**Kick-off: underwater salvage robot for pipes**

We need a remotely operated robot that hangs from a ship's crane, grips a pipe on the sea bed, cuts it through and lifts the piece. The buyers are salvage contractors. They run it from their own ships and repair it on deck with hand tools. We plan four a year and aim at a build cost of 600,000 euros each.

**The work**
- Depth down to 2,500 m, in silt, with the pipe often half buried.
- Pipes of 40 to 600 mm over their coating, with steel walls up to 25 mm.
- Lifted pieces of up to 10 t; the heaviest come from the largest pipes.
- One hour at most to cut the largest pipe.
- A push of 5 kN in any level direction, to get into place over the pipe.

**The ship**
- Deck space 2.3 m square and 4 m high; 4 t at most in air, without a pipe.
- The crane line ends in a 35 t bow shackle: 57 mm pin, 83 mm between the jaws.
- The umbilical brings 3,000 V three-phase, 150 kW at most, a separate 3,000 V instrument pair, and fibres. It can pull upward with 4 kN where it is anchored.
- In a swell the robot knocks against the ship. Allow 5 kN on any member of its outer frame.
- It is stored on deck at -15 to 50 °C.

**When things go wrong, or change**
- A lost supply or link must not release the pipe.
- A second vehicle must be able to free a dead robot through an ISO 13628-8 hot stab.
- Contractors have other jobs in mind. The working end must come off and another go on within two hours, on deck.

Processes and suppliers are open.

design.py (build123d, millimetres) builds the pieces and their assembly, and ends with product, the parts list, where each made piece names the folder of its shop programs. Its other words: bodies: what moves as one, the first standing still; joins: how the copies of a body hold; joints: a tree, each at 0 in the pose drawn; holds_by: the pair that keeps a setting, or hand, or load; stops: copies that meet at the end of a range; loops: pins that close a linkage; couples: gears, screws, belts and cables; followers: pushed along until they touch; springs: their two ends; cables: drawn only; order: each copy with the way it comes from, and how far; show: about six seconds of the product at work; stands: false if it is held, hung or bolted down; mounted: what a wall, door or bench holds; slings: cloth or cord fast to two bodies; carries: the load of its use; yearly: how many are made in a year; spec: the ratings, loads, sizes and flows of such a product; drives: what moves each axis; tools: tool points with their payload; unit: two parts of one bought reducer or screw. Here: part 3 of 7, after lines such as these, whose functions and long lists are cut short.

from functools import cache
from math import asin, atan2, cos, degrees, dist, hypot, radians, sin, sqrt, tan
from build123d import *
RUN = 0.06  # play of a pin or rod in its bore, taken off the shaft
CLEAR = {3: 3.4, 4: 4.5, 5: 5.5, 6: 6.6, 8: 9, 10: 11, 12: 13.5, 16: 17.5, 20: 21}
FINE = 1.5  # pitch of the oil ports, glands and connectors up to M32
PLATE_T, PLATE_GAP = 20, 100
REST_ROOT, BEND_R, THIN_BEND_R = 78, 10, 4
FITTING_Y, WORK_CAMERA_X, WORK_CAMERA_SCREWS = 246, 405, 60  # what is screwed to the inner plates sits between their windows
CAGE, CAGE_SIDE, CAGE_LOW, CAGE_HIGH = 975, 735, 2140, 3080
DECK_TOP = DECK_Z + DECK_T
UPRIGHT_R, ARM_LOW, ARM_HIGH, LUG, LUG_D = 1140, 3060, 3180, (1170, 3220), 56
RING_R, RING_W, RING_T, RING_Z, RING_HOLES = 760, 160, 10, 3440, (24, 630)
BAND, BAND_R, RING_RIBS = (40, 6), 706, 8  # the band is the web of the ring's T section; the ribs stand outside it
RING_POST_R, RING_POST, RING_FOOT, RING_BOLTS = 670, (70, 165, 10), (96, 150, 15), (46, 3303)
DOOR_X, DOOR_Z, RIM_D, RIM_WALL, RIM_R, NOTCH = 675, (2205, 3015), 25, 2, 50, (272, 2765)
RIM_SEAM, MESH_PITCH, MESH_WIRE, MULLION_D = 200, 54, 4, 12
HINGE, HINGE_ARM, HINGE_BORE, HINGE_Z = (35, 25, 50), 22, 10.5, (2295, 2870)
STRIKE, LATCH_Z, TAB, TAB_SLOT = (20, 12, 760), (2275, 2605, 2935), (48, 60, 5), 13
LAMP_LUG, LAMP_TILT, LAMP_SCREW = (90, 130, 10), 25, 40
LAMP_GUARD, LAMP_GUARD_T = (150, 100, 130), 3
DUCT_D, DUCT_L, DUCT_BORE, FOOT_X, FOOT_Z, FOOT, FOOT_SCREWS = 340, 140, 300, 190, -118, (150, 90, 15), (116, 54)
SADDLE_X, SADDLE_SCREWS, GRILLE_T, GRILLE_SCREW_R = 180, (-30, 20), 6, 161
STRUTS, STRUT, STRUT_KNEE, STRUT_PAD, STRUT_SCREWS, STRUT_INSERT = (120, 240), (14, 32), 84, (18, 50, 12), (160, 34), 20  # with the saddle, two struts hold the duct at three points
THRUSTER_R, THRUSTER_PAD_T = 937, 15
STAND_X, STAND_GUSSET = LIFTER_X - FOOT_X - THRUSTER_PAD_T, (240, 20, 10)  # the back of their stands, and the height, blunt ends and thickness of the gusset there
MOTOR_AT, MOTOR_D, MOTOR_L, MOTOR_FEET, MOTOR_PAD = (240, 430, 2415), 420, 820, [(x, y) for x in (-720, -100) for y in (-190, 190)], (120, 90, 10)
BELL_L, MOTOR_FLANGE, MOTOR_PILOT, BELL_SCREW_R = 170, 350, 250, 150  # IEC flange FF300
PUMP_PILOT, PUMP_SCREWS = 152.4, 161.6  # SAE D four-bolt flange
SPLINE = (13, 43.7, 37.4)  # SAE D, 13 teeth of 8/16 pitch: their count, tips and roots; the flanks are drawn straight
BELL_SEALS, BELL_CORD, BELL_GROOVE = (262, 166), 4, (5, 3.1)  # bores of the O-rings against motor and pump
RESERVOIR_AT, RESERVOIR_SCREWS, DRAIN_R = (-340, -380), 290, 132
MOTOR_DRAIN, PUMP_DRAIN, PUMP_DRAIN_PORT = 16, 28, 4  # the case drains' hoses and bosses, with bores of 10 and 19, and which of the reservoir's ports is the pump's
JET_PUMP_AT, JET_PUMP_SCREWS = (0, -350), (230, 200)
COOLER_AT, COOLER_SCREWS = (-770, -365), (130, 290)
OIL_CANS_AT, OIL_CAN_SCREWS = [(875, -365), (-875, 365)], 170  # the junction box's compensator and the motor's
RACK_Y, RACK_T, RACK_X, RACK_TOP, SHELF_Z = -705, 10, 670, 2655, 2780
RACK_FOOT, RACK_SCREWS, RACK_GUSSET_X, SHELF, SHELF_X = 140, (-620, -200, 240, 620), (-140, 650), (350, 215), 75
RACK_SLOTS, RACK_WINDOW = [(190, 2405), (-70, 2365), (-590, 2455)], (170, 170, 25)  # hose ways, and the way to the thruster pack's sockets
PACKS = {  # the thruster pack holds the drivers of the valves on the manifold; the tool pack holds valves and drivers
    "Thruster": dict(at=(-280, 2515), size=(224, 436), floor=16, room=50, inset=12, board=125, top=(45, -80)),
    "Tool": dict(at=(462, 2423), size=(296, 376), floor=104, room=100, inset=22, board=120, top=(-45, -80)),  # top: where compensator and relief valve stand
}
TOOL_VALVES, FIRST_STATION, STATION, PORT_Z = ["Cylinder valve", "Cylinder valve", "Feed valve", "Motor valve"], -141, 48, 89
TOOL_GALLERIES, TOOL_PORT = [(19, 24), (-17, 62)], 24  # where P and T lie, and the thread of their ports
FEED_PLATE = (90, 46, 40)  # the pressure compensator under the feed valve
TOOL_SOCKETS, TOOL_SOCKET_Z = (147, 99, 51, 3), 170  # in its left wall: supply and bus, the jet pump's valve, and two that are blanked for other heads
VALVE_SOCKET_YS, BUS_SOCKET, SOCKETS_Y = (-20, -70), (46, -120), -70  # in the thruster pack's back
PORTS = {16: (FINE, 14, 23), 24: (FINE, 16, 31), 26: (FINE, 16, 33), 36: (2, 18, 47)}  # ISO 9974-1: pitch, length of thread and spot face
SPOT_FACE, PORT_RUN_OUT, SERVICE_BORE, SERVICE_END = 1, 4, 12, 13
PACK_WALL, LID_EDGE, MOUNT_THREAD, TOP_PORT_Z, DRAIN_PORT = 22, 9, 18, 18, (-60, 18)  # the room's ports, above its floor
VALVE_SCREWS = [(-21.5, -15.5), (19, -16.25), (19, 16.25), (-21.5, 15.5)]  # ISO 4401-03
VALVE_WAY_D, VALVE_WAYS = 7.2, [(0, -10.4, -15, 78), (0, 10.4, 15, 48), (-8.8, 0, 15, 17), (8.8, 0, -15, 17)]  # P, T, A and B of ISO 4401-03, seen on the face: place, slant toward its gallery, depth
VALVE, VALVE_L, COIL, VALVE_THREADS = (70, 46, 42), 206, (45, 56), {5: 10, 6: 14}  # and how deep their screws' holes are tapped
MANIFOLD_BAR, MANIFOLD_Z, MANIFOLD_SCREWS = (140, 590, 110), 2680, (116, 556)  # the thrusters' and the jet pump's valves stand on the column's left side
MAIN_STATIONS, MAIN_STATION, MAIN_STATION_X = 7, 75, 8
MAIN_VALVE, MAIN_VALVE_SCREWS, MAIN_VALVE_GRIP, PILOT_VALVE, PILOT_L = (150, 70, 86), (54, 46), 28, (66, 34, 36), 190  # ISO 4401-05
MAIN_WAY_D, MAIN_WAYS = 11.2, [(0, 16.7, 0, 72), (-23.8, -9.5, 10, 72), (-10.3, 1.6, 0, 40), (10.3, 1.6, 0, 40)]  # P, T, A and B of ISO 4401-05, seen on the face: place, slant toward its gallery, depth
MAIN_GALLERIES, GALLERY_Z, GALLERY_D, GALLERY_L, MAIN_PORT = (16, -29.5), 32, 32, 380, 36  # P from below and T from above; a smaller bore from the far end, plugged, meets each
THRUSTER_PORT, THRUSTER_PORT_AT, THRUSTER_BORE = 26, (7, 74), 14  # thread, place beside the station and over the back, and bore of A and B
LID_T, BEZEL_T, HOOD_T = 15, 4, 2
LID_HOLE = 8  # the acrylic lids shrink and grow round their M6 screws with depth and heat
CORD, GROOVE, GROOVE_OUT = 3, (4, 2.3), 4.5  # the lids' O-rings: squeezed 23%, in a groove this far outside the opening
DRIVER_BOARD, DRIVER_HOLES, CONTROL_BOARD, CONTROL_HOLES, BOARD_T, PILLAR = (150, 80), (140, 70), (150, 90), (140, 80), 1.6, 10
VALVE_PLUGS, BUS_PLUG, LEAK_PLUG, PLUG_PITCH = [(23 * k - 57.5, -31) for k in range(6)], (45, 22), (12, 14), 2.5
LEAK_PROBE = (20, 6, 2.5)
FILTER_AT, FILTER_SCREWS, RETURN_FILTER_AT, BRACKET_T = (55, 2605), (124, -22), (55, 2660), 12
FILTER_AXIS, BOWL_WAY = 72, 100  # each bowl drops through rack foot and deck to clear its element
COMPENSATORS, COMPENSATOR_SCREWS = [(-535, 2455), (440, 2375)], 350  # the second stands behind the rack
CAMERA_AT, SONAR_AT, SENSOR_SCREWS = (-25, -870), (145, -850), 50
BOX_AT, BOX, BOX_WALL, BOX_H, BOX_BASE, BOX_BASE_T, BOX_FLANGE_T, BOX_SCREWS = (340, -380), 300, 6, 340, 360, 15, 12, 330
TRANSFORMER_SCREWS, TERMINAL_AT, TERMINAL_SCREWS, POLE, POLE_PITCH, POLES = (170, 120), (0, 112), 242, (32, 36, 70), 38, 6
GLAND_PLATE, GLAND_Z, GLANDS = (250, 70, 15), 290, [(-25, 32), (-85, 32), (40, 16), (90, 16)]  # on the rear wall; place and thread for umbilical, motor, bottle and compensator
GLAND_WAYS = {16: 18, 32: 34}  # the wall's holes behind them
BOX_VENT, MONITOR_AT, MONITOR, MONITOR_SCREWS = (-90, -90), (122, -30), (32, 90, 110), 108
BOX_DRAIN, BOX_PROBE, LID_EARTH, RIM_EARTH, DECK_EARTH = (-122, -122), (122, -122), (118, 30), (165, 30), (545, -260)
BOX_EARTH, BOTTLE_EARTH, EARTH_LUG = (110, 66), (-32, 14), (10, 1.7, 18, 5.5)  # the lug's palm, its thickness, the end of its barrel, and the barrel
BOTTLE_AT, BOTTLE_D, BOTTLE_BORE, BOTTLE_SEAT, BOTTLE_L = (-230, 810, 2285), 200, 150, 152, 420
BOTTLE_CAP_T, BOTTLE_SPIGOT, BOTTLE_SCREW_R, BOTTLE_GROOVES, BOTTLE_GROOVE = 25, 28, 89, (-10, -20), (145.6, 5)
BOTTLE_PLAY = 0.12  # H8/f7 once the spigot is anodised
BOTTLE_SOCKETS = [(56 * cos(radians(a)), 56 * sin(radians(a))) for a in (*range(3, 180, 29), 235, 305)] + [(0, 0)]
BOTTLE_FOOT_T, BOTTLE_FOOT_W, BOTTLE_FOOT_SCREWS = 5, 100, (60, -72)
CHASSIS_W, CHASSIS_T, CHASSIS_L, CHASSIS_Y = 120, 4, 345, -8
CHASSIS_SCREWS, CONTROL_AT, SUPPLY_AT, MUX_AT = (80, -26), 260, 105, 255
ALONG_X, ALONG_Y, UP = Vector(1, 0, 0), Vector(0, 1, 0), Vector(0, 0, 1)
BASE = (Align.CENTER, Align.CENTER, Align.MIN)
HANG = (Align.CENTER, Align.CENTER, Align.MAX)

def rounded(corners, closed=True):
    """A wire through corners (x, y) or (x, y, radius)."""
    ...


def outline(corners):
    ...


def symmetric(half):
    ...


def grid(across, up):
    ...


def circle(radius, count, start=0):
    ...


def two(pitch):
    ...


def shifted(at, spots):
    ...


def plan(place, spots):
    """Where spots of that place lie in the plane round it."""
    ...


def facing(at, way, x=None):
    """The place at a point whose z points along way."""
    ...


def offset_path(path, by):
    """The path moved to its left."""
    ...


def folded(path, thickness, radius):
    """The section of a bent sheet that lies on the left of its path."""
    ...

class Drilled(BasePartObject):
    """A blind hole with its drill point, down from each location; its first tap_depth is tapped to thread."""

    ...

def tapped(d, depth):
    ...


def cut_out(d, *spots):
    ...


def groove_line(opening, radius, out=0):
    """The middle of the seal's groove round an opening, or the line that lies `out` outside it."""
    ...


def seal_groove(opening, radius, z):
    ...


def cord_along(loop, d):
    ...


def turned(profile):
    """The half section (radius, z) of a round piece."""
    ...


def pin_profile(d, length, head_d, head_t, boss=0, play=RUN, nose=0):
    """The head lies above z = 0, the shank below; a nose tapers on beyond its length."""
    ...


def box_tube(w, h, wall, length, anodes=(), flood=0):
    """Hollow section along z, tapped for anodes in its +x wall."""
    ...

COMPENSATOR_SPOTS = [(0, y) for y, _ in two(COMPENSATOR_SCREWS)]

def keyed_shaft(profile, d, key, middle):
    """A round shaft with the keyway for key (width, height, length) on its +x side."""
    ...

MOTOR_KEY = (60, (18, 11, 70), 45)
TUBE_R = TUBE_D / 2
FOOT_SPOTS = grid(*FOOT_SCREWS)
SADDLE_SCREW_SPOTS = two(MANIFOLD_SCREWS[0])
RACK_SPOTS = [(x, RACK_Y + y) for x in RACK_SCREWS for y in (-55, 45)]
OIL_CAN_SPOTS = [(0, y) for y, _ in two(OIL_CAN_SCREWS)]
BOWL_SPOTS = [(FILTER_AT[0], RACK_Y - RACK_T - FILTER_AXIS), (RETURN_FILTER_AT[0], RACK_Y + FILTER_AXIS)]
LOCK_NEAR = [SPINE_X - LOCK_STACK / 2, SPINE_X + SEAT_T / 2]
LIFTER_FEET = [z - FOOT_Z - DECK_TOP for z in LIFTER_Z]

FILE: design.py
def make_thruster_stand():
    with BuildPart() as stand:
        with BuildSketch():
            add(outline(symmetric([(130, 0), (FOOT[0] / 2 + 5, max(LIFTER_FEET) + FOOT[1] / 2 + 5, 10)])))
            cut_out(12, *[spot for z in LIFTER_FEET for spot in shifted((0, z), FOOT_SPOTS)])
        extrude(amount=THRUSTER_PAD_T)
    return stand.part


def make_stand_gusset():
    """It leads the upright thruster's reversing moment from the stand's back, across the deck's slot, into the outer coupling beam"""
    (high, end, thick), reach = STAND_GUSSET, STAND_X - LOCK_NEAR[1]
    with BuildPart() as gusset:
        with BuildSketch():
            add(outline([(0, 0), (reach, 0), (reach, end), (end, high), (0, high)]))
        extrude(amount=thick)
    return gusset.part


def make_ring_segment():
    with BuildPart() as segment:
        with BuildSketch():
            Circle(RING_R)
            Circle(RING_R - RING_W, mode=Mode.SUBTRACT)
            cut_out(RING_HOLES[0], *circle(RING_HOLES[1], 8, 22.5))
            Rectangle(RING_R, RING_R, align=Align.MIN, mode=Mode.INTERSECT)
        extrude(amount=RING_T)
    return segment.part


BAND_TURN = 359.9


def make_ring_band():
    with BuildPart() as band:
        with BuildSketch(Plane.XZ):
            with Locations((BAND_R, 0)):
                Rectangle(BAND[1], BAND[0], align=Align.MAX)
        revolve(axis=Axis.Z, revolution_arc=BAND_TURN)
    return band.part


def make_ring_rib():
    with BuildPart() as rib:
        with BuildSketch():
            add(outline([(0, 0), (0, -BAND[0]), (10, -BAND[0]), (RING_R - BAND_R - 4, -8), (RING_R - BAND_R - 4, 0)]))
        extrude(amount=BAND[1])
    return rib.part


def make_ring_post():
    w, h, t = RING_POST
    with BuildPart() as post:
        with BuildSketch():
            add(outline(symmetric([(RING_FOOT[0] / 2 - 4, RING_Z - h, 18), (RING_FOOT[0] / 2 - 4, RING_BOLTS[1] + 22, 18), (w / 2 - 5, RING_BOLTS[1] + 40, 20), (w / 2 + 10, RING_Z)])))
            cut_out(CLEAR[12], *[(x, RING_BOLTS[1]) for x in (-RING_BOLTS[0] / 2, RING_BOLTS[0] / 2)])
        extrude(amount=t)
    return post.part


def make_ring_foot():
    w, h, t = RING_FOOT
    with BuildPart() as foot:
        with BuildSketch():
            add(outline(symmetric([(PLATE_T / 2 + 0.2, ARM_HIGH - 50), (w / 2 - 10, ARM_HIGH - 50, 8), (w / 2, ARM_HIGH + h, 18)]) + [(-PLATE_T / 2 - 0.2, ARM_HIGH), (PLATE_T / 2 + 0.2, ARM_HIGH)]))
            cut_out(12, *[(x, RING_BOLTS[1]) for x in (-RING_BOLTS[0] / 2, RING_BOLTS[0] / 2)])
        extrude(amount=t)
    return foot.part


LAMP_PIVOT = -LAMP_LUG[1] + 22
LAMP_INDEX = [(LAMP_SCREW * sin(radians(a)), LAMP_PIVOT + LAMP_SCREW * cos(radians(a))) for a in (0, LAMP_TILT)]


def make_lamp_lug():
    with BuildPart() as lug:
        with BuildSketch():
            add(outline(symmetric([(25, -LAMP_LUG[1], 20), (LAMP_LUG[0] / 2, 0)])))
            cut_out(CLEAR[6], (0, LAMP_PIVOT), *LAMP_INDEX)
        extrude(amount=LAMP_LUG[2])
    return lug.part


LAMP_GUARD_PATH = symmetric([(LAMP_GUARD[0] / 2, 0), (LAMP_GUARD[0] / 2, LAMP_GUARD[1])])


def make_lamp_guard():
    """A slotted U: x across, y toward its web, z up; origin level with the lower screw, at the open back."""
    w, deep, high = LAMP_GUARD
    with BuildPart() as guard:
        extrude(Pos(0, 0, LAMP_SCREW + 20) * folded(LAMP_GUARD_PATH, LAMP_GUARD_T, THIN_BEND_R), high, dir=-UP)
        with BuildSketch(Plane.XZ.offset(-deep - 1)):
            with Locations((0, -10)), GridLocations(30, 48, 3, 2):
                SlotOverall(38, 15, 90)
        extrude(amount=LAMP_GUARD_T + 2, mode=Mode.SUBTRACT)
        with Locations(*[facing((w / 2, 40, z), ALONG_X) for z in (0, LAMP_SCREW)]):
            Hole(CLEAR[6] / 2)
        with BuildSketch(Plane.YZ):
            with Locations((66, -10)), GridLocations(0, 48, 1, 2):
                SlotOverall(38, 15, 90)
        extrude(amount=w, both=True, mode=Mode.SUBTRACT)
    return guard.part


# ======================================================================== Doors: x across, y up from the floor, z outward from the rim's middle
PLAIN_RIM = symmetric([(DOOR_X, DOOR_Z[0]), (DOOR_X, DOOR_Z[1])])
NOTCHED_RIM = symmetric([(DOOR_X, DOOR_Z[0]), (DOOR_X, DOOR_Z[1]), (NOTCH[0], DOOR_Z[1]), NOTCH])
POST_REACH, RIM_REACH, HINGE_SPAN = TUBE_R + HINGE_ARM, RIM_D / 2 + HINGE_ARM, CAGE_SIDE - DOOR_X
HINGE_RUN = (POST_REACH**2 - RIM_REACH**2 + HINGE_SPAN**2) / (2 * HINGE_SPAN)
HINGE_AXIS = (HINGE_RUN - CAGE_SIDE, sqrt(POST_REACH**2 - HINGE_RUN**2))
LATCH_X = CAGE_SIDE - TUBE_R - STRIKE[0] / 2


def rim_path(corners):
    return [(RIM_SEAM + 0.5, DOOR_Z[0]), *((*c, RIM_R) for c in corners), (RIM_SEAM - 0.5, DOOR_Z[0])]


def door_rim(corners):
    path = rounded(rim_path(corners), closed=False)
    with BuildPart() as rim:
        with BuildSketch(Plane(path @ 0, z_dir=path % 0)):
            Circle(RIM_D / 2)
            Circle(RIM_D / 2 - RIM_WALL, mode=Mode.SUBTRACT)
        sweep(path=path)
    return rim.part


def make_door_rim():
    return door_rim(PLAIN_RIM)


def make_front_door_rim():
    return door_rim(NOTCHED_RIM)


def wire_mesh(corners):
    across, up = round(2 * DOOR_X / MESH_PITCH), round((DOOR_Z[1] - DOOR_Z[0]) / MESH_PITCH)
    cell = Wire.make_rect(MESH_PITCH - MESH_WIRE, MESH_PITCH - MESH_WIRE)
    middle = Pos(0, sum(DOOR_Z) / 2)
    roll = Face(middle * Wire.make_rect(2 * DOOR_X + 40, DOOR_Z[1] - DOOR_Z[0] + 40), [middle * spot * cell for spot in GridLocations(MESH_PITCH, MESH_PITCH, across, up).locations])
    trim = outline([(*c, RIM_R) for c in offset_path([corners[-1], *corners, corners[0]], -MESH_WIRE / 2)[1:-1]])
    with BuildPart() as mesh:
        extrude(max((roll & trim).faces(), key=lambda face: face.area), MESH_WIRE, dir=-UP, clean=False)
    return mesh.part


def make_door_mesh():
    return wire_mesh(PLAIN_RIM)


def make_front_door_mesh():
    return wire_mesh(NOTCHED_RIM)


MULLION_L = NOTCH[1] - DOOR_Z[0] - RIM_D


def make_door_mullion():
    with BuildPart() as bar:
        Cylinder(MULLION_D / 2, MULLION_L, align=BASE)
    return bar.part


def make_hinge_block():
    """The pin stands on z; the +x face is welded to a post or a rim."""
    with BuildPart() as block:
        with Locations((HINGE_ARM - HINGE[0] / 2, 0)):
            Box(*HINGE, align=BASE)
        Hole(HINGE_BORE / 2)
    return block.part


def make_door_strike():
    with BuildPart() as bar:
        with Locations((0, LATCH_Z[1])):
            Box(STRIKE[0], STRIKE[2], STRIKE[1], align=HANG)
        with Locations(*[(0, z) for z in LATCH_Z]):
            Hole(4)
    return bar.part


def make_door_tab():
    with BuildPart() as tab:
        with BuildSketch():
            with Locations((-TAB[0] / 4, 0)):
                RectangleRounded(*TAB[:2], 9)
            SlotOverall(TAB_SLOT, CLEAR[8], mode=Mode.SUBTRACT)
        extrude(amount=TAB[2])
    return tab.part


# ======================================================================== Thrusters
HUB_R, MOTOR_KNEE, MOTOR_BEND = 45, -205, 38
MOTOR_WAY = Vector(sin(radians(MOTOR_BEND)), 0, -cos(radians(MOTOR_BEND)))
THRUSTER_PORTS = [Vector(0, y, MOTOR_KNEE) + MOTOR_WAY * 150 for y in (-24, 24)]
THRUSTER_DRAIN = Vector(0, 0, MOTOR_KNEE) + MOTOR_WAY * 150 + MOTOR_WAY.cross(ALONG_Y) * -32


GRILLE_SPOTS = circle(GRILLE_SCREW_R, 3, 60)
STRUT_SPOTS = [spot for angle in STRUTS for spot in plan(Rot(0, 0, angle), [(STRUT_SCREWS[0], y) for y, _ in two(STRUT_SCREWS[1])])]
STRUT_SEAT = -DUCT_L / 2 - GRILLE_T
SADDLE_SPOTS = [facing((SADDLE_X, 0, z), ALONG_X) for z in SADDLE_SCREWS]


def make_thruster_duct():
    r, o, h = DUCT_BORE / 2, DUCT_D / 2, DUCT_L / 2
    with BuildPart() as duct:
        revolve(Rot(90, 0, 0) * outline([(r + 5, -h), (o, -h, 3), (o, h, 3), (r + 3, h), (r, 20, 200), (r, -45, 60)]), Axis.Z)
        with Locations(*[facing((x, y, end * h), UP * end) for x, y in GRILLE_SPOTS for end in (-1, 1)]):
            Hole(2.5, 14)
        with Locations(*SADDLE_SPOTS):
            Hole(4, SADDLE_X - o + 14)
        with Locations(*[facing((x, y, -h), -UP) for x, y in STRUT_SPOTS]):
            Hole(3, STRUT_INSERT)
    return duct.part


def grille(radii, notch=0):
    with BuildPart() as guard:
        with BuildSketch():
            for r, half in ((GRILLE_SCREW_R, 8 if notch else 7), *((r, 3) for r in radii)):
                Circle(r + half)
                Circle(r - half, mode=Mode.SUBTRACT)
            with PolarLocations((GRILLE_SCREW_R + radii[-1]) / 2, 6):
                Rectangle(GRILLE_SCREW_R - radii[-1], 8)
            cut_out(CLEAR[5], *GRILLE_SPOTS)
            if notch:
                cut_out(CLEAR[6], *STRUT_SPOTS)
                Rectangle(DUCT_D, notch, align=(Align.MIN, Align.CENTER), mode=Mode.SUBTRACT)
        extrude(amount=GRILLE_T)
    return guard.part


def make_inlet_grille():
    """Its notch passes over the bearing housing; the struts clamp its rim to the duct."""
    return grille((120, 80), 2 * HUB_R + 2)


def make_outlet_grille():
    return grille((125, 90, 55, 18))


def make_thruster_drive():
    """Bent-axis motor, bearing housing and pedestal, with a saddle and two struts for the duct."""
    knee, near, far, tip = Vector(0, 0, MOTOR_KNEE), FOOT_Z + STRUT[1] / 2, FOOT_Z - STRUT[1] / 2, STRUT_SCREWS[0] + 7
    web = outline([(HUB_R - 6, far), (HUB_R - 6, near), (STRUT_KNEE, near, 20), (tip, STRUT_SEAT - 4), (tip, STRUT_SEAT - 20, 6), (STRUT_KNEE, far, 40)])
    with BuildPart() as drive:
        with Locations((SADDLE_X, 0, FOOT_Z + 30)):
            Box(20, 50, 130, align=(Align.MAX, Align.CENTER, Align.MIN))
        Cylinder(DUCT_D / 2, 2 * DUCT_L, mode=Mode.SUBTRACT)
        with Locations((FOOT_X - FOOT[2] / 2, 0, FOOT_Z)):
            Box(FOOT[2], FOOT[0], FOOT[1])
        with BuildSketch(Plane.YZ.offset(HUB_R - 6)):
            with Locations((0, FOOT_Z + 4)):
                SlotOverall(66, 24, 90)
        extrude(amount=FOOT_X - HUB_R - 2)
        revolve(turned([(0, MOTOR_KNEE), (HUB_R, MOTOR_KNEE), (HUB_R, -60), (34, -32), (15.03, -32), (15.03, -148), (0, -148)]), Axis.Z)
        for angle in STRUTS:  # up to its knee a strut runs between the foot's screws, so a driver reaches them
            extrude(Rot(0, 0, angle) * Rot(90, 0, 0) * web, STRUT[0] / 2, both=True)
            with Locations(Rot(0, 0, angle) * Pos(STRUT_SCREWS[0], 0, STRUT_SEAT)):
                Box(*STRUT_PAD, align=HANG)
        with Locations(Pos(0, 0, STRUT_SEAT)), Locations(*STRUT_SPOTS):
            Hole(CLEAR[6] / 2, STRUT_PAD[2])
        with BuildSketch(Plane.XY.offset(-150)):
            RectangleRounded(92, 92, 16)
        extrude(amount=-14)
        with Locations(knee):
            Sphere(HUB_R + 5, rotation=(90, 0, 90))
        with Locations(facing(knee, MOTOR_WAY, ALONG_Y)):
            Cylinder(HUB_R + 2, 90, align=BASE)
        with BuildSketch(Plane(facing(knee + MOTOR_WAY * 85, MOTOR_WAY, ALONG_Y))):
            RectangleRounded(100, 96, 22)
        extrude(amount=48)
        with Locations(*[facing(port, MOTOR_WAY) for port in THRUSTER_PORTS]):
            Cylinder(14, 20, align=HANG)
        with Locations(facing(THRUSTER_DRAIN, MOTOR_WAY)):
            Cylinder(8, 20, align=HANG)
        with Locations(*[facing((FOOT_X, y, FOOT_Z + z), ALONG_X) for y, z in FOOT_SPOTS]):
            Hole(6.5, FOOT[2])
        with Locations(*SADDLE_SPOTS):
            Hole(CLEAR[8] / 2, 20)
    return drive.part


def make_propeller():
    blade = loft([Plane(origin=(r, 0, 0), z_dir=ALONG_X, x_dir=(0, cos(radians(a)), sin(radians(a)))) * Ellipse(chord / 2, thick / 2) for r, chord, thick, a in ((26, 56, 11, 52), (85, 104, 8, 31), (136, 122, 4, 21))])
    with BuildPart() as propeller:
        revolve(turned([(0, -148), (15, -148), (15, -30), (34, -30), (34, 28), (22, 50), (0, 58)]), Axis.Z)
        with PolarLocations(0, 4, 45):
            add(blade)
    return propeller.part


# ======================================================================== Power unit: z along the shafts, y up
BELL = [(PUMP_PILOT / 2 + 1, BELL_L), (133, BELL_L), (134, BELL_L - 1), (134, 20), (MOTOR_FLANGE / 2, 20), (MOTOR_FLANGE / 2, 0), (MOTOR_PILOT / 2, 0), (MOTOR_PILOT / 2, 6), (118, 6), (118, BELL_L - 45), (PUMP_PILOT / 2, BELL_L - 45), (PUMP_PILOT / 2, BELL_L - 1)]
BELL_SPOTS, PUMP_SPOTS = circle(BELL_SCREW_R, 4, 45), grid(PUMP_SCREWS, PUMP_SCREWS)
MOTOR_DROP = MOTOR_AT[2] - DECK_TOP - MOTOR_PAD[2]
MOTOR_INLET, MOTOR_BLEED = (70, MOTOR_D / 2 + 40, -300), (0, MOTOR_D / 2 + 15, -600)
BELL_PORT, SUCTION_KNEE = facing((0, 150, 75), ALONG_Y), Vector(-230, -140, 190)
PUMP_PORTS = dict(suction=facing(SUCTION_KNEE - UP * 90, -UP), main=facing((0, 150, 190), ALONG_Y), tools=facing((0, 100, 350), ALONG_Y), drain=facing((0, 120, 100), ALONG_Y), control=facing((155, 0, 195), ALONG_X))


def make_main_motor():
    """Origin on its flange."""
    r = MOTOR_D / 2
    with BuildPart() as motor:
        revolve(turned([(0, -MOTOR_L), (r - 50, -MOTOR_L), (r, 40 - MOTOR_L), (r, 90 - MOTOR_L), (r - 12, 90 - MOTOR_L), (r - 12, -70), (r, -70), (r, -20), (r - 20, 0), (MOTOR_PILOT / 2 - RUN, 0), (MOTOR_PILOT / 2 - RUN, 5), (30.03, 5), (30.03, -200), (0, -200)]), Axis.Z)
        with Locations(*[(0, -MOTOR_DROP, z) for z, y in MOTOR_FEET if y > 0]):
            Box(2 * MOTOR_FEET[1][1] + MOTOR_PAD[1], 20, MOTOR_PAD[0], align=(Align.CENTER, Align.MIN, Align.CENTER))
            Box(250, 115, 40, align=(Align.CENTER, Align.MIN, Align.CENTER))
        with Locations((0, r + 20, MOTOR_INLET[2])):
            Box(110, 90, 150)
        with Locations(facing(MOTOR_INLET, ALONG_X)):
            Cylinder(20, 20, align=HANG)
        with Locations(facing(MOTOR_BLEED, ALONG_Y)):
            Cylinder(8, 32, align=HANG)
        with Locations(*[facing((-y, -MOTOR_DROP, z), -ALONG_Y) for z, y in MOTOR_FEET]):
            Hole(CLEAR[16] / 2, 20)
        with Locations(*BELL_SPOTS):
            Hole(8, 30)
    return motor.part


def make_main_motor_shaft():
    return keyed_shaft([(0, -200), (29.99, -200), (29.99, 85), (0, 85)], *MOTOR_KEY)


def spline(play=0):
    teeth, tips, roots = SPLINE
    flank = [(roots, -0.3), (tips, -0.13), (tips, 0.13), (roots, 0.3)]  # diameter, and share of a pitch
    return outline([((d + play) / 2 * cos(angle), (d + play) / 2 * sin(angle)) for k in range(teeth) for d, share in flank for angle in [radians(360 * (k + share) / teeth)]])


def make_shaft_coupling():
    with BuildPart() as coupling:
        revolve(turned([(30, 8), (58, 8), (58, 50), (80, 50), (80, 116), (50, 116), (50, 158), (0, 158), (0, 85), (30, 85)]), Axis.Z)
        with Locations((0, 0, 8)):
            Box(34.4, 18, 77, align=(Align.MIN, Align.CENTER, Align.MIN), mode=Mode.SUBTRACT)
        extrude(Pos(0, 0, 95) * spline(RUN), 63, dir=UP, mode=Mode.SUBTRACT)
    return coupling.part


def make_bell_housing():
    """Sealed at both flanges, and filled with oil from the reservoir; each O-ring is stretched onto its groove's inner wall."""
    with BuildPart() as bell:
        revolve(turned(BELL), Axis.Z)
        with Locations(BELL_PORT):
            Cylinder(8, 22, align=HANG)
            Hole(3, 40)
        with BuildSketch(Plane.XZ):
            with Locations(*[((bore + BELL_GROOVE[0]) / 2, z) for bore, z in zip(BELL_SEALS, (0, BELL_L))]):
                Rectangle(BELL_GROOVE[0], 2 * BELL_GROOVE[1])
        revolve(axis=Axis.Z, mode=Mode.SUBTRACT)
        with Locations(Pos(0, 0, 20)), Locations(*BELL_SPOTS):
            Hole(CLEAR[16] / 2, 20)
        with Locations(Pos(0, 0, BELL_L)), Locations(*PUMP_SPOTS):
            Hole(10, 36)
    return bell.part


def make_pump():
    """Origin on its flange: a swash plate pump for the thrusters with a smaller one behind it for the tools, their suction elbow and their pressure control."""
    with BuildPart() as pump:
        with BuildSketch():
            RectangleRounded(200, 200, 20)
            cut_out(CLEAR[20], *PUMP_SPOTS)
        extrude(amount=24)
        revolve(turned([(0, -10), (PUMP_PILOT / 2 - RUN, -10), (PUMP_PILOT / 2 - RUN, 0), (88, 24), (92, 120), (0, 120)]), Axis.Z)
        with BuildSketch(Plane.XY.offset(115)):
            RectangleRounded(200, 240, 72)
        extrude(amount=160)
        with BuildSketch(Plane.XY.offset(275)):
            RectangleRounded(140, 150, 44)
        extrude(amount=140)
        with Locations(facing(SUCTION_KNEE, (SUCTION_KNEE.X, SUCTION_KNEE.Y, 0))):
            Cylinder(48, 200, align=HANG)
        with Locations(SUCTION_KNEE):
            Sphere(52)
        with Locations((115, 0, 195)):
            Box(44, 90, 110)
        for port, d, length in zip(PUMP_PORTS.values(), (96, 52, 40, PUMP_DRAIN, 18), (90, 40, 40, 40, 20)):
            with Locations(port):
                Cylinder(d / 2, length, align=HANG)
        with Locations((0, 0, -10)):
            Cylinder(22.53, 150, align=BASE, mode=Mode.SUBTRACT)
    return pump.part


def make_pump_shaft():
    with BuildPart() as shaft:
        with Locations((0, 0, -10)):
            Cylinder(22.49, 150, align=BASE)
        extrude(Pos(0, 0, -10) * spline(), 65, dir=-UP)
    return shaft.part


def make_motor_pad():
    with BuildPart() as pad:
        with BuildSketch():
            RectangleRounded(*MOTOR_PAD[:2], 8)
            cut_out(CLEAR[16], (0, 0))
        extrude(amount=MOTOR_PAD[2])
    return pad.part


def foot_plate(size, spots, d):
    with BuildSketch() as foot:
        RectangleRounded(*size, 10)
        cut_out(CLEAR[d], *spots)
    return foot.sketch


RESERVOIR_PORTS = dict(suction=facing((0, 175, 130), ALONG_Y), back=Pos(15, -50, 600))
RESERVOIR_DRAINS = [(x, y, 600) for x, y in circle(DRAIN_R, 24, -10)[:10]]


def make_reservoir():
    with BuildPart() as tank:
        extrude(foot_plate((RESERVOIR_SCREWS + 30, RESERVOIR_SCREWS + 30), grid(RESERVOIR_SCREWS, RESERVOIR_SCREWS), 10), 15)
        revolve(turned([(0, 15), (150, 15), (150, 290), (165, 290), (165, 325), (150, 325), (150, 530), (120, 565), (0, 565)]), Axis.Z)
        for port, d in zip(RESERVOIR_PORTS.values(), (96, 68)):
            with Locations(port):
                Cylinder(d / 2, 40, align=HANG)
        with Locations(*RESERVOIR_DRAINS):
            Cylinder(MOTOR_DRAIN / 2, 60, align=HANG)
        with Locations(RESERVOIR_DRAINS[PUMP_DRAIN_PORT]):
            Cylinder(PUMP_DRAIN / 2, 70, align=HANG)
    return tank.part


COOLER_PORTS = [facing((75, side * COOLER_SCREWS[1] / 2, z), ALONG_X) for side, z in ((1, 400), (1, 290), (-1, 400))]  # in from the manifold and from the tool pack; out


def make_oil_cooler():
    """Finned tubes between two headers, in the intake of the left upright thruster; the fins are drawn as their outline"""
    with BuildPart() as cooler:
        with GridLocations(0, COOLER_SCREWS[1], 1, 2):
            Box(COOLER_SCREWS[0] + 30, 60, 10, align=BASE)
            Box(100, 60, 440, align=BASE)
        with Locations(*[facing((x, 0, z), ALONG_Y) for x in (-25, 25) for z in range(45, 420, 45)]):
            Cylinder(20, COOLER_SCREWS[1])
        for port, d in zip(COOLER_PORTS, (56, 38, 56)):
            with Locations(port):
                Cylinder(d / 2, 30, align=HANG)
        with Locations(Pos(0, 0, 10)), Locations(*grid(*COOLER_SCREWS)):
            Hole(CLEAR[10] / 2, 10)
    return cooler.part


OIL_CAN_PORT = (0, 0, 375)


def make_large_compensator():
    with BuildPart() as can:
        extrude(foot_plate((100, OIL_CAN_SCREWS + 26), OIL_CAN_SPOTS, 10), 10)
        revolve(turned([(0, 5), (62, 5), (62, 150), (68, 150), (68, 180), (62, 180), (62, 340), (50, 355), (8, 355), (8, OIL_CAN_PORT[2]), (0, OIL_CAN_PORT[2])]), Axis.Z)
    return can.part


JET_PORTS = [(-28, 170, 205), (28, 170, 205), (0, 120, 205), (0, -85, 250)]  # oil A, B and drain; water


def make_jet_pump():
    with BuildPart() as pump:
        extrude(foot_plate((JET_PUMP_SCREWS[0] + 30, JET_PUMP_SCREWS[1] + 30), grid(*JET_PUMP_SCREWS), 10), 15)
        Box(70, 150, 90, align=BASE)
        revolve(facing((0, 0, 125), ALONG_Y) * turned([(0, -165), (45, -165), (45, -125), (98, -115), (98, -55), (60, -35), (60, 70), (50, 70), (50, 195), (0, 195)]), Axis((0, 0, 125), ALONG_Y))
        with Locations(*JET_PORTS[:3]):
            Cylinder(12, 60, align=HANG)
        with Locations(JET_PORTS[3]):
            Cylinder(14, 50, align=HANG)
    return pump.part


FILTER_SPOTS = [(side * FILTER_SCREWS[0] / 2, FILTER_SCREWS[1]) for side in (-1, 1)]
FILTER_PORTS = [facing((-70, 16, FILTER_AXIS), -ALONG_X, -ALONG_Y), facing((70, 16, FILTER_AXIS), ALONG_X), facing((0, 62, FILTER_AXIS), ALONG_Y)]


def make_filter(bosses, outlet=0):
    """Origin on the back of its head; the bowl hangs along -y. The bosses are those of its two side ports and its top; the first may be tapped for an elbow."""
    with BuildPart() as housing:
        extrude(foot_plate((FILTER_SCREWS[0] + 24, 70), FILTER_SPOTS, 8), BRACKET_T)
        with BuildSketch():
            RectangleRounded(96, 80, 12)
        extrude(amount=118)
        revolve(facing((0, 0, FILTER_AXIS), -ALONG_Y) * turned([(0, 35), (45, 35), (45, 65), (41, 65), (41, 310), (28, 335), (12, 335), (12, 350), (0, 350)]), Axis((0, 0, FILTER_AXIS), ALONG_Y))
        for port, d in bosses.items():
            with Locations(FILTER_PORTS[port]):
                Cylinder(d / 2, 26, align=HANG)
        if outlet:
            with Locations(FILTER_PORTS[0]):
                Hole(outlet / 2, PORTS[outlet][1])
    return housing.part


TOOL_FILTER_PORTS = [facing((side * 60, 34, 62), ALONG_X * side) for side in (1, -1)]  # above its screws


def make_tool_filter():
    """Origin on the back of its head; the bowl hangs along -y"""
    with BuildPart() as housing:
        extrude(foot_plate((MANIFOLD_BAR[0], 44), SADDLE_SCREW_SPOTS, 10), BRACKET_T)
        with BuildSketch(), Locations((0, 18)):
            RectangleRounded(76, 80, 10)
        extrude(amount=100)
        revolve(facing((0, 0, 62), -ALONG_Y) * turned([(0, -76), (10, -76), (10, 18), (36, 18), (36, 50), (33, 50), (33, 210), (22, 230), (10, 230), (10, 244), (0, 244)]), Axis((0, 0, 62), ALONG_Y))
        with Locations(*TOOL_FILTER_PORTS):
            Cylinder(18, 26, align=HANG)
    return housing.part


COMPENSATOR_PORT = (0, 160, 62)


def make_compensator():
    with BuildPart() as can:
        extrude(foot_plate((30, COMPENSATOR_SCREWS + 24), [(0, -COMPENSATOR_SCREWS / 2), (0, COMPENSATOR_SCREWS / 2)], 8), BRACKET_T)
        with GridLocations(0, 180, 1, 2):
            Box(30, 24, 45, align=BASE)
        revolve(facing((0, 0, COMPENSATOR_PORT[2]), ALONG_Y) * turned([(0, -145), (33, -145), (33, -115), (29, -115), (29, 115), (33, 115), (33, 145), (8, 145), (8, COMPENSATOR_PORT[1]), (0, COMPENSATOR_PORT[1])]), Axis((0, 0, COMPENSATOR_PORT[2]), ALONG_Y))
    return can.part


# ======================================================================== Valve rack and valve packs
TOOL_STATIONS = [Pos(0, FIRST_STATION + k * STATION, PACKS["Tool"]["floor"]) for k in range(len(TOOL_VALVES))]
VALVE_SOCKETS = [(x, VALVE_SOCKET_YS[k % 2]) for k, (x, _) in enumerate(VALVE_PLUGS)]


def pack_depth(pack):
    return PACKS[pack]["floor"] + PACKS[pack]["room"]


def pack_mounts(pack):
    return grid(*(side - 2 * PACKS[pack]["inset"] for side in PACKS[pack]["size"]))


def pack_lid_spots(pack):
    w, h = (side / 2 - LID_EDGE for side in PACKS[pack]["size"])
    return [(x, y * h) for x in (-w, w) for y in (-1, -1 / 3, 1 / 3, 1)] + [(0, -h), (0, h)]


def pack_board(pack):
    return Pos(0, PACKS[pack]["board"], PACKS[pack]["floor"])


def pack_probe(pack):
    """The leak probe sticks on the lowest wall."""
    return facing((23, PACK_WALL - PACKS[pack]["size"][1] / 2, pack_depth(pack) - 8), ALONG_Y, ALONG_X)


def pack_ports(pack):
    """The spot faces: the room's compensator, relief valve and drain; its sockets; and on the tool pack A and B at the sides, P and T below."""
    (w, h), floor = (side / 2 - SPOT_FACE for side in PACKS[pack]["size"]), PACKS[pack]["floor"]
    room = [facing((x, h, floor + TOP_PORT_Z), ALONG_Y) for x in PACKS[pack]["top"]] + [facing((DRAIN_PORT[0], -h, floor + DRAIN_PORT[1]), -ALONG_Y)]
    if pack == "Thruster":
        return dict(room=room, sockets=[facing((x, y, SPOT_FACE), -UP) for x, y in (BUS_SOCKET, *VALVE_SOCKETS)])
    return dict(room=room, sockets=[facing((-w, y, TOOL_SOCKET_Z), -ALONG_X) for y in TOOL_SOCKETS],
                service=[facing((side * w, station.position.Y, PORT_Z), ALONG_X * side) for station in TOOL_STATIONS for side in (-1, 1)],
                supply=[facing((x, -h, z), -ALONG_Y, -ALONG_X) for x, z in TOOL_GALLERIES])


def pack_bores(pack):
    """Each port with its thread, and the bore and depth of the way behind it."""
    w, h = PACKS[pack]["size"]
    ways = dict(room=(16, 16 - FINE, PACK_WALL), sockets=(16, 16 - FINE, PACK_WALL), service=(16, SERVICE_BORE, w / 2 - SPOT_FACE - SERVICE_END),
                supply=(TOOL_PORT, TOOL_PORT - FINE, h / 2 + TOOL_STATIONS[-1].position.Y + 18))
    return [(port, *ways[kind]) for kind, ports in pack_ports(pack).items() for port in ports]


def pack_opening(pack):
    """The room's size and corner radius."""
    return [side - 2 * PACK_WALL for side in PACKS[pack]["size"]], 12


def valve_ways(station, ways=VALVE_WAYS):
    """The mouths of P, T, A and B, each with its depth."""
    return [(station * Pos(x, y) * Rot(0, slant, 0) * Pos(0, 0, 1), depth + 1) for x, y, slant, depth in ways]


def cut_ports(bores):
    for port, size, bore, depth in bores:
        pitch, length, spot = PORTS[size]
        with Locations(port):
            Cylinder(spot / 2, SPOT_FACE, align=BASE, mode=Mode.SUBTRACT)
            Drilled(size - pitch, length + PORT_RUN_OUT, size, length)
            Drilled(bore, depth)


def cut_stations(stations, screws, size, way_d, ways):
    with Locations(*stations), Locations(*screws):
        tapped(size, VALVE_THREADS[size])
    for way, depth in valve_ways(Location(), ways):
        with Locations(*stations), Locations(way):
            Drilled(way_d, depth)


def valve_housing(pack):
    (w, h), (room, corner), front = PACKS[pack]["size"], pack_opening(pack), pack_depth(pack)
    with BuildPart() as housing:
        Box(w, h, front, align=BASE)
        with BuildSketch(Plane.XY.offset(front)):
            RectangleRounded(*room, corner)
        extrude(amount=-PACKS[pack]["room"], mode=Mode.SUBTRACT)
        seal_groove(room, corner, front)
        if pack == "Tool":
            cut_stations(TOOL_STATIONS, VALVE_SCREWS, 5, VALVE_WAY_D, VALVE_WAYS)
        cut_ports(pack_bores(pack))
        with Locations(pack_board(pack)), Locations(*grid(*DRIVER_HOLES)):
            tapped(3, 7)
        with Locations(Pos(0, 0, front)), Locations(*pack_lid_spots(pack)):
            tapped(6, 14)
        with Locations(*[facing((x, y, 0), -UP) for x, y in pack_mounts(pack)]):
            tapped(10, MOUNT_THREAD)
    return housing.part


MANIFOLD_STATIONS = [Pos(MAIN_STATION_X, (k - (MAIN_STATIONS - 1) / 2) * MAIN_STATION, MANIFOLD_BAR[2]) for k in range(MAIN_STATIONS)]
MANIFOLD_SERVICE = [facing((side * (MANIFOLD_BAR[0] / 2 - SPOT_FACE), station.position.Y + THRUSTER_PORT_AT[0], THRUSTER_PORT_AT[1]), ALONG_X * side) for station in MANIFOLD_STATIONS for side in (-1, 1)]
MANIFOLD_SUPPLY = [facing((x, end * (MANIFOLD_BAR[1] / 2 - SPOT_FACE), GALLERY_Z), ALONG_Y * end, leave) for x, end, leave in zip(MAIN_GALLERIES, (-1, 1), (ALONG_X, UP))]
GALLERY_ENDS = [facing((port.position.X, -port.position.Y, GALLERY_Z), ALONG_Y * end) for port, end in zip(MANIFOLD_SUPPLY, (1, -1))]
MANIFOLD_BORES = [(port, THRUSTER_PORT, THRUSTER_BORE, abs(port.position.X - MAIN_STATION_X - MAIN_WAYS[2 + k % 2][0])) for k, port in enumerate(MANIFOLD_SERVICE)]
MANIFOLD_BORES += [(port, MAIN_PORT, GALLERY_D, GALLERY_L) for port in MANIFOLD_SUPPLY] + [(port, TOOL_PORT, TOOL_PORT - FINE, MANIFOLD_BAR[1] - GALLERY_L) for port in GALLERY_ENDS]

def make_thruster_manifold():
    """Seven stations of ISO 4401-05 over one pressure and one return gallery"""
    with BuildPart() as bar:
        Box(*MANIFOLD_BAR, align=BASE)
        cut_stations(MANIFOLD_STATIONS, grid(*MAIN_VALVE_SCREWS), 6, MAIN_WAY_D, MAIN_WAYS)
        cut_ports(MANIFOLD_BORES)
        with Locations(Pos(0, 0, MANIFOLD_BAR[2])), Locations(*grid(*MANIFOLD_SCREWS)):
            Hole(CLEAR[10] / 2)
    return bar.part


MAIN_VALVE_PLUG = Pos(0, 0, MAIN_VALVE[2] + PILOT_VALVE[2] + 18)


def make_thruster_valve():
    """A main stage with its pilot valve on top; one moulded lead feeds both coils"""
    with BuildPart() as valve:
        Box(*MAIN_VALVE, align=BASE)
        with Locations((0, 0, MAIN_VALVE[2])):
            Box(*PILOT_VALVE, align=BASE)
            with Locations(*grid(*MAIN_VALVE_SCREWS)):
                CounterBoreHole(CLEAR[6] / 2, 5.5, MAIN_VALVE[2] - MAIN_VALVE_GRIP)
        with Locations(facing((0, 0, MAIN_VALVE[2] + PILOT_VALVE[2] / 2), ALONG_X)):
            Cylinder(PILOT_VALVE[1] / 2 - 1, PILOT_L)
        with Locations(MAIN_VALVE_PLUG):
            Cylinder(7, 20, align=HANG)
    return valve.part


def make_feed_compensator():
    """It holds 8 bar across the feed valve's spool, whatever the wire motor asks of the pump"""
    with BuildPart() as plate:
        Box(*FEED_PLATE, align=BASE)
        with Locations(facing((FEED_PLATE[0] / 2, 0, FEED_PLATE[2] / 2), ALONG_X)):
            Cylinder(12, 14, align=BASE)
        with Locations(Pos(0, 0, FEED_PLATE[2])):
            with Locations(*VALVE_SCREWS):
                Hole(CLEAR[5] / 2)
            with Locations(*[way[:2] for way in VALVE_WAYS]):
                Hole(VALVE_WAY_D / 2)
    return plate.part


def lid_layer(pack, thickness, window=None, hole=CLEAR[6]):
    with BuildPart() as layer:
        with BuildSketch():
            RectangleRounded(*PACKS[pack]["size"], 5)
            cut_out(hole, *pack_lid_spots(pack))
            if window:
                add(outline(window), mode=Mode.SUBTRACT)
        extrude(amount=thickness)
    return layer.part


def lid_o_ring(opening, radius):
    with BuildPart() as seal:
        cord_along(rounded(groove_line(opening, radius)), CORD)
    return seal.part


def make_leak_probe():
    with BuildPart() as probe:
        Box(*LEAK_PROBE, align=BASE)
    return probe.part


def make_thruster_pack_housing():
    return valve_housing("Thruster")


def make_tool_pack_housing():
    return valve_housing("Tool")


def make_thruster_pack_o_ring():
    return lid_o_ring(*pack_opening("Thruster"))


def make_tool_pack_o_ring():
    return lid_o_ring(*pack_opening("Tool"))


def make_thruster_pack_lid():
    return lid_layer("Thruster", LID_T, hole=LID_HOLE)


def make_tool_pack_lid():
    return lid_layer("Tool", LID_T, hole=LID_HOLE)


def make_thruster_pack_bezel():
    return lid_layer("Thruster", BEZEL_T, [(-80, -185, 12), (20, -185, 12), (80, -70, 12), (80, 185, 12), (-10, 185, 12), (-80, 75, 12)])


def make_tool_pack_bezel():
    return lid_layer("Tool", BEZEL_T, symmetric([(102, -160, 22), (102, 125, 22)]))


HOOD = [(-2 * LID_EDGE, 0), (LID_EDGE + 8, 0), (LID_EDGE + 8, -25)]  # up from the lid's top screws, and forward from the bezel


def make_tool_pack_hood():
    """An angle over the top edge of the acrylic lid, against what falls through the roof."""
    with BuildPart() as hood:
        extrude(folded(HOOD, HOOD_T, THIN_BEND_R), PACKS["Tool"]["size"][0] / 2, both=True)
        with Locations(*[facing((0, HOOD_T, x), ALONG_Y) for x, y in pack_lid_spots("Tool") if y == PACKS["Tool"]["size"][1] / 2 - LID_EDGE]):
            Hole(CLEAR[6] / 2, HOOD_T)
    return hood.part


COIL_Z = VALVE[1] / 2 + 0.5


def make_valve():
    with BuildPart() as valve:
        Box(*VALVE, align=BASE)
        with Locations(facing((0, 0, COIL_Z), ALONG_X)):
            Cylinder(15, VALVE_L)
        with Locations(*[facing((side * (VALVE[0] / 2 + 1), 0, COIL_Z), ALONG_X * side) for side in (-1, 1)]):
            Cylinder(COIL[0] / 2, COIL[1], align=BASE)
        with Locations(*VALVE_SCREWS):
            Hole(CLEAR[5] / 2)
    return valve.part


def circuit_board(size, holes):
    with BuildPart() as board:
        with BuildSketch():
            Rectangle(*size)
            cut_out(3.2, *grid(*holes))
        extrude(amount=BOARD_T)
    return board.part


def make_driver_board():
    return circuit_board(DRIVER_BOARD, DRIVER_HOLES)


def make_control_board():
    return circuit_board(CONTROL_BOARD, CONTROL_HOLES)


RACK_FLOOR = DECK_TOP + RACK_T


def make_rack_plate():
    left, right = SHELF_X - SHELF[0] / 2, SHELF_X + SHELF[0] / 2
    with BuildPart() as plate:
        with BuildSketch():
            add(outline([(-RACK_X, RACK_FLOOR), (RACK_X, RACK_FLOOR), (RACK_X, RACK_TOP, 20), (right + 60, RACK_TOP, 20), (right, SHELF_Z), (left, SHELF_Z), (left - 40, SHELF_Z - 30, 20), (-420, SHELF_Z - 30, 20), (-470, RACK_TOP, 20), (-RACK_X, RACK_TOP, 20)]))
            for pack in PACKS:
                cut_out(CLEAR[10], *shifted(PACKS[pack]["at"], pack_mounts(pack)))
            cut_out(8, *shifted(FILTER_AT, FILTER_SPOTS), *shifted(RETURN_FILTER_AT, FILTER_SPOTS), *[spot for at in COMPENSATORS for spot in shifted(at, COMPENSATOR_SPOTS)])
            with Locations(*RACK_SLOTS):
                SlotOverall(320, 90, 90, mode=Mode.SUBTRACT)
            with Locations(*shifted(PACKS["Thruster"]["at"], [(0, SOCKETS_Y)])):
                RectangleRounded(*RACK_WINDOW, mode=Mode.SUBTRACT)
        extrude(amount=RACK_T)
    return plate.part


def make_rack_foot():
    with BuildPart() as foot:
        with BuildSketch():
            with Locations((0, RACK_Y - RACK_T / 2)):
                RectangleRounded(2 * RACK_X, RACK_FOOT, 10)
            cut_out(CLEAR[10], *RACK_SPOTS)
            cut_out(BOWL_WAY, *BOWL_SPOTS)
        extrude(amount=RACK_T)
    return foot.part


def make_rack_gusset():
    with BuildPart() as gusset:
        with BuildSketch():
            add(outline([(0, 0), (60, 0), (60, 40, 20), (15, 420, 6), (0, 420)]))
        extrude(amount=RACK_T)
    return gusset.part


SENSOR_SPOTS = [(-SENSOR_SCREWS / 2, 0), (SENSOR_SCREWS / 2, 0)]


def make_rack_shelf():
    with BuildPart() as shelf:
        with BuildSketch():
            with Locations((SHELF_X, RACK_Y - SHELF[1] / 2)):
                RectangleRounded(*SHELF, 8)
            cut_out(CLEAR[8], *shifted(CAMERA_AT, SENSOR_SPOTS), *shifted(SONAR_AT, SENSOR_SPOTS))
        extrude(amount=RACK_T)
    return shelf.part


# ======================================================================== Junction box and electronics bottle
BOX_LID_SPOTS = [(x * BOX_SCREWS / 2, y * BOX_SCREWS / 2) for x in (-1, -1 / 3, 1 / 3, 1) for y in (-1, -1 / 3, 1 / 3, 1) if 1 in (abs(x), abs(y)) and abs(x) != abs(y)]
TERMINAL_SPOTS, MONITOR_SPOTS = shifted(TERMINAL_AT, two(TERMINAL_SCREWS)), [(0, y) for y, _ in two(MONITOR_SCREWS)]
POLE_XS = [(k - (POLES - 1) / 2) * POLE_PITCH for k in range(POLES)]  # the motor's three phases, earth, and the instrument pair
TRANSFORMER_AT = (0, -35)
BOX_OPENING = [BOX - 2 * BOX_WALL] * 2, 10


def box_layer(thickness, holes, opening=False):
    with BuildPart() as layer:
        with BuildSketch():
            RectangleRounded(BOX_BASE, BOX_BASE, 70)
            if opening:
                RectangleRounded(*BOX_OPENING[0], BOX_OPENING[1], mode=Mode.SUBTRACT)
            for d, spots in holes:
                cut_out(d, *spots)
        extrude(amount=thickness)
        if opening:
            seal_groove(*BOX_OPENING, thickness)
    return layer.part


def make_box_base():
    with BuildPart() as base:
        with BuildSketch():
            RectangleRounded(BOX_BASE, BOX_BASE, 12)
            cut_out(CLEAR[10], *grid(BOX_SCREWS, BOX_SCREWS))
            cut_out(16, BOX_DRAIN)
        extrude(amount=BOX_BASE_T)
        with Locations(Pos(0, 0, BOX_BASE_T)), Locations(*shifted(TRANSFORMER_AT, grid(*TRANSFORMER_SCREWS)), *TERMINAL_SPOTS, *shifted(MONITOR_AT, MONITOR_SPOTS), BOX_EARTH, RIM_EARTH):
            Drilled(5, 11.5, 6, 10)
    return base.part


def make_box_wall():
    with BuildPart() as wall:
        add(box_tube(BOX, BOX, BOX_WALL, BOX_H))
        for x, size in GLANDS:
            with Locations(facing((x, BOX / 2, GLAND_Z - BOX_BASE_T - BOX_H / 2), ALONG_Y)):
                Hole(GLAND_WAYS[size] / 2, BOX_WALL)
    return wall.part


def make_gland_plate():
    """Welded on the wall all round. Every cable enters here, so the box is wired, and its fuses are reached, with the lid off."""
    with BuildPart() as plate:
        with BuildSketch():
            RectangleRounded(*GLAND_PLATE[:2], 12)
            for x, size in GLANDS:
                cut_out(size, (-x, 0))
        extrude(amount=GLAND_PLATE[2])
    return plate.part


def make_box_flange():
    return box_layer(BOX_FLANGE_T, [(8, BOX_LID_SPOTS)], True)


def make_box_o_ring():
    return lid_o_ring(*BOX_OPENING)


def make_box_lid():
    with BuildPart() as lid:
        add(box_layer(BOX_FLANGE_T, [(CLEAR[8], BOX_LID_SPOTS), (16, [BOX_VENT])]))
        with Locations(facing((*LID_EARTH, 0), -UP)):
            Drilled(5, 9.5, 6, 8)
    return lid.part


def make_transformer():
    with BuildPart() as core:
        extrude(foot_plate((TRANSFORMER_SCREWS[0] + 30, TRANSFORMER_SCREWS[1] + 30), grid(*TRANSFORMER_SCREWS), 6), 4)
        Box(200, 64, 200, align=BASE)
        with BuildSketch(Plane.XY.offset(45)):
            with GridLocations(70, 0, 3, 1):
                RectangleRounded(64, 100, 18)
        extrude(amount=115)
    return core.part


def make_terminal_block():
    with BuildPart() as block:
        extrude(foot_plate((TERMINAL_SCREWS + 20, 40), two(TERMINAL_SCREWS), 6), 4)
        with Locations(*[(x, 0) for x in POLE_XS]):
            Box(*POLE, align=BASE)
    return block.part


def make_winding_monitor():
    """It reads the motor's thermistors and the box's leak probe, and reports by a fibre: no wire of theirs leaves the 3000 V side."""
    with BuildPart() as case:
        extrude(foot_plate((MONITOR[0], MONITOR_SCREWS + 18), MONITOR_SPOTS, 6), 4)
        Box(*MONITOR, align=BASE)
    return case.part


BOTTLE_TUBE = [(BOTTLE_D / 2, 0), (BOTTLE_SEAT / 2 + 1, 0), (BOTTLE_SEAT / 2, 3), (BOTTLE_SEAT / 2, 30), (BOTTLE_BORE / 2, 30)]
BOTTLE_TUBE += [(r, BOTTLE_L - z) for r, z in reversed(BOTTLE_TUBE)]
BOTTLE_CAP = pin_profile(BOTTLE_SEAT, BOTTLE_SPIGOT, BOTTLE_D, BOTTLE_CAP_T, play=BOTTLE_PLAY)
BOTTLE_CAP_SPOTS = circle(BOTTLE_SCREW_R, 4, 45)
BOTTLE_FOOT_SPOTS = [(x, BOTTLE_FOOT_SCREWS[1]) for x in (-BOTTLE_FOOT_SCREWS[0] / 2, BOTTLE_FOOT_SCREWS[0] / 2)]
CHASSIS_SPOTS = [(x, CHASSIS_SCREWS[1]) for x in (-CHASSIS_SCREWS[0] / 2, CHASSIS_SCREWS[0] / 2)]


def make_bottle_tube():
    with BuildPart() as tube:
        revolve(turned(BOTTLE_TUBE), Axis.Z)
        with Locations(Pos(0, 0, BOTTLE_L), Rot(0, 180, 0)), Locations(*BOTTLE_CAP_SPOTS):
            tapped(6, 17)
    return tube.part


def bottle_cap(sockets, inside=()):
    with BuildPart() as cap:
        revolve(turned(BOTTLE_CAP), Axis.Z)
        with BuildSketch(Plane.XZ):
            with Locations(*[(BOTTLE_GROOVE[0] / 2 + 5, z) for z in BOTTLE_GROOVES]):
                Rectangle(10, BOTTLE_GROOVE[1])
        revolve(axis=Axis.Z, mode=Mode.SUBTRACT)
        with Locations(Pos(0, 0, BOTTLE_CAP_T)):
            with Locations(*BOTTLE_CAP_SPOTS):
                Hole(CLEAR[6] / 2)
            with Locations(*BOTTLE_FOOT_SPOTS):
                tapped(8, 14)
            with Locations(*two(2 * BOTTLE_SCREW_R)):
                Hole(3, BOTTLE_CAP_T)  # M6, to jack the cap out with its own screws
            with Locations(*sockets):
                Drilled(16 - FINE, BOTTLE_CAP_T + BOTTLE_SPIGOT + 1, 16, 14)
        if inside:
            with Locations(*[facing((x, y, -BOTTLE_SPIGOT), -UP) for x, y in inside]):
                tapped(6, 15)
    return cap.part


def make_plain_cap():
    return bottle_cap([(0, 0)])


def make_connector_cap():
    return bottle_cap(BOTTLE_SOCKETS, [*CHASSIS_SPOTS, BOTTLE_EARTH])


BOTTLE_DROP = BOTTLE_AT[2] - DECK_TOP
BOTTLE_FOOT = [(0, BOTTLE_DROP + BOTTLE_FOOT_SCREWS[1] + 10), (0, 0), (58, 0)]


def make_bottle_foot():
    with BuildPart() as foot:
        extrude(folded(BOTTLE_FOOT, BOTTLE_FOOT_T, BEND_R), BOTTLE_FOOT_W / 2, both=True)
        with Locations(*[facing((BOTTLE_FOOT_T, BOTTLE_DROP + y, x), ALONG_X) for x, y in BOTTLE_FOOT_SPOTS]):
            Hole(CLEAR[8] / 2, BOTTLE_FOOT_T)
        with Locations(*[facing((40, BOTTLE_FOOT_T, z), ALONG_Y) for z, _ in BOTTLE_FOOT_SPOTS]):
            Hole(CLEAR[10] / 2, BOTTLE_FOOT_T)
    return foot.part


CHASSIS = [(CHASSIS_L, CHASSIS_Y), (0, CHASSIS_Y), (0, CHASSIS_SCREWS[1] - 10)]
CONTROL_SPOTS = shifted((CONTROL_AT, 0), grid(*CONTROL_HOLES))
SUPPLY_SPOTS, MUX_SPOTS = shifted((SUPPLY_AT, 0), [(-66, 0), (66, 0)]), shifted((MUX_AT, 0), [(-56, 0), (56, 0)])


def make_chassis():
    """x from the connector cap into the bottle, y up."""
    with BuildPart() as shelf:
        extrude(folded(CHASSIS, CHASSIS_T, CHASSIS_T), CHASSIS_W / 2, both=True)
        with Locations(*[facing((CHASSIS_T, y, x), ALONG_X) for x, y in CHASSIS_SPOTS]):
            Hole(CLEAR[6] / 2, CHASSIS_T)
        for d, spots in ((3, CONTROL_SPOTS), (4, SUPPLY_SPOTS + MUX_SPOTS)):
            with Locations(*[facing((x, CHASSIS_Y, z), ALONG_Y) for x, z in spots]):
                Hole(d / 2, CHASSIS_T)
    return shelf.part


def lugged_case(size, pitch):
    with BuildPart() as case:
        with BuildSketch():
            Rectangle(pitch + 12, size[1])
            cut_out(CLEAR[4], (-pitch / 2, 0), (pitch / 2, 0))
        extrude(amount=4)
        Box(*size, align=BASE)
    return case.part


def make_power_supply():
    return lugged_case((118, 88, 48), 132)


def make_multiplexer():
    return lugged_case((98, 66, 30), 112)


# ======================================================================== Sensors and lamps
def pedestal(high):
    with BuildPart() as foot:
        with BuildSketch():
            RectangleRounded(SENSOR_SCREWS + 24, 44, 10)
        extrude(amount=high)
        with Locations(*[facing((x, y, 0), -UP) for x, y in SENSOR_SPOTS]):
            Hole(4, 14)
    return foot.part


CAMERA_PLUG, SONAR_PLUG, LAMP_PLUG, DEPTH_PLUG, INLET_PLUG = (0, 115, 62), (0, 85, 50), (0, 40, 72), (0, 0, 150), (0, 0, -40)


def make_camera():
    with BuildPart() as camera:
        add(pedestal(30))
        revolve(facing((0, 0, CAMERA_PLUG[2]), -ALONG_Y) * turned([(0, -115), (10, -115), (10, -90), (36, -90), (36, 30), (43, 34), (43, 66), (34, 66), (32, 58), (0, 64)]), Axis((0, 0, CAMERA_PLUG[2]), ALONG_Y))
        with Locations((20, 0, 90)):
            Cylinder(12, 50, align=BASE)
        revolve(facing((20, 0, 155), -ALONG_Y) * turned([(0, -40), (24, -40), (24, 20), (32, 35), (32, 50), (26, 50), (0, 44)]), Axis((20, 0, 155), ALONG_Y))
    return camera.part


def make_sonar():
    with BuildPart() as sonar:
        add(pedestal(20))
        with BuildSketch(Plane.XY.offset(18)):
            RectangleRounded(170, 120, 14)
        extrude(amount=75)
        with Locations((15, 0, 90)):
            Cylinder(48, 75, align=BASE)
        with Locations(facing(SONAR_PLUG, ALONG_Y)):
            Cylinder(10, 28, align=HANG)
    return sonar.part


def make_lamp():
    """In its guard's coordinates; it shines along -z."""
    w = LAMP_GUARD[0] - 2 * LAMP_GUARD_T
    with BuildPart() as lamp:
        with BuildSketch(Plane.YZ):
            with Locations((40, LAMP_SCREW / 2)):
                RectangleRounded(34, LAMP_SCREW + 24, 8)
        extrude(amount=w / 2, both=True)
        revolve(Pos(0, 46) * turned([(0, -58), (36, -58), (36, -64), (42, -64), (42, -30), (34, -20), (34, 60), (0, 60)]), Axis((0, 46, 0), UP))
        with Locations(LAMP_PLUG):
            Cylinder(9, 15, align=HANG)
        with Locations(*[facing((w / 2, 40, z), ALONG_X) for z in (0, LAMP_SCREW)]):
            Hole(3, 16)
    return lamp.part


WORK_CAMERA_AXIS = facing((0, 0, 95), (0.35, -0.8, 0.5))  # down and inward, at the pipe, the wire and the claws
WORK_CAMERA_PLUG = WORK_CAMERA_AXIS * facing((0, 0, -65), -UP)


def make_work_camera():
    """Origin on its foot, y up; a ring of lamps surrounds its port"""
    with BuildPart() as camera:
        extrude(foot_plate((WORK_CAMERA_SCREWS + 22, 40), two(WORK_CAMERA_SCREWS), 6), 8)
        Cylinder(13, WORK_CAMERA_AXIS.position.Z, align=BASE)
        revolve(WORK_CAMERA_AXIS * turned([(0, -65), (8, -65), (8, -48), (27, -48), (27, 35), (38, 42), (38, 60), (22, 60), (20, 55), (0, 58)]), Axis(WORK_CAMERA_AXIS))
    return camera.part


NODE_AXIS = facing((0, 0, 58), ALONG_Y, ALONG_X)
NODE_PLUGS = [NODE_AXIS * Pos(x, y, 100) for x, y in circle(32, 6)]
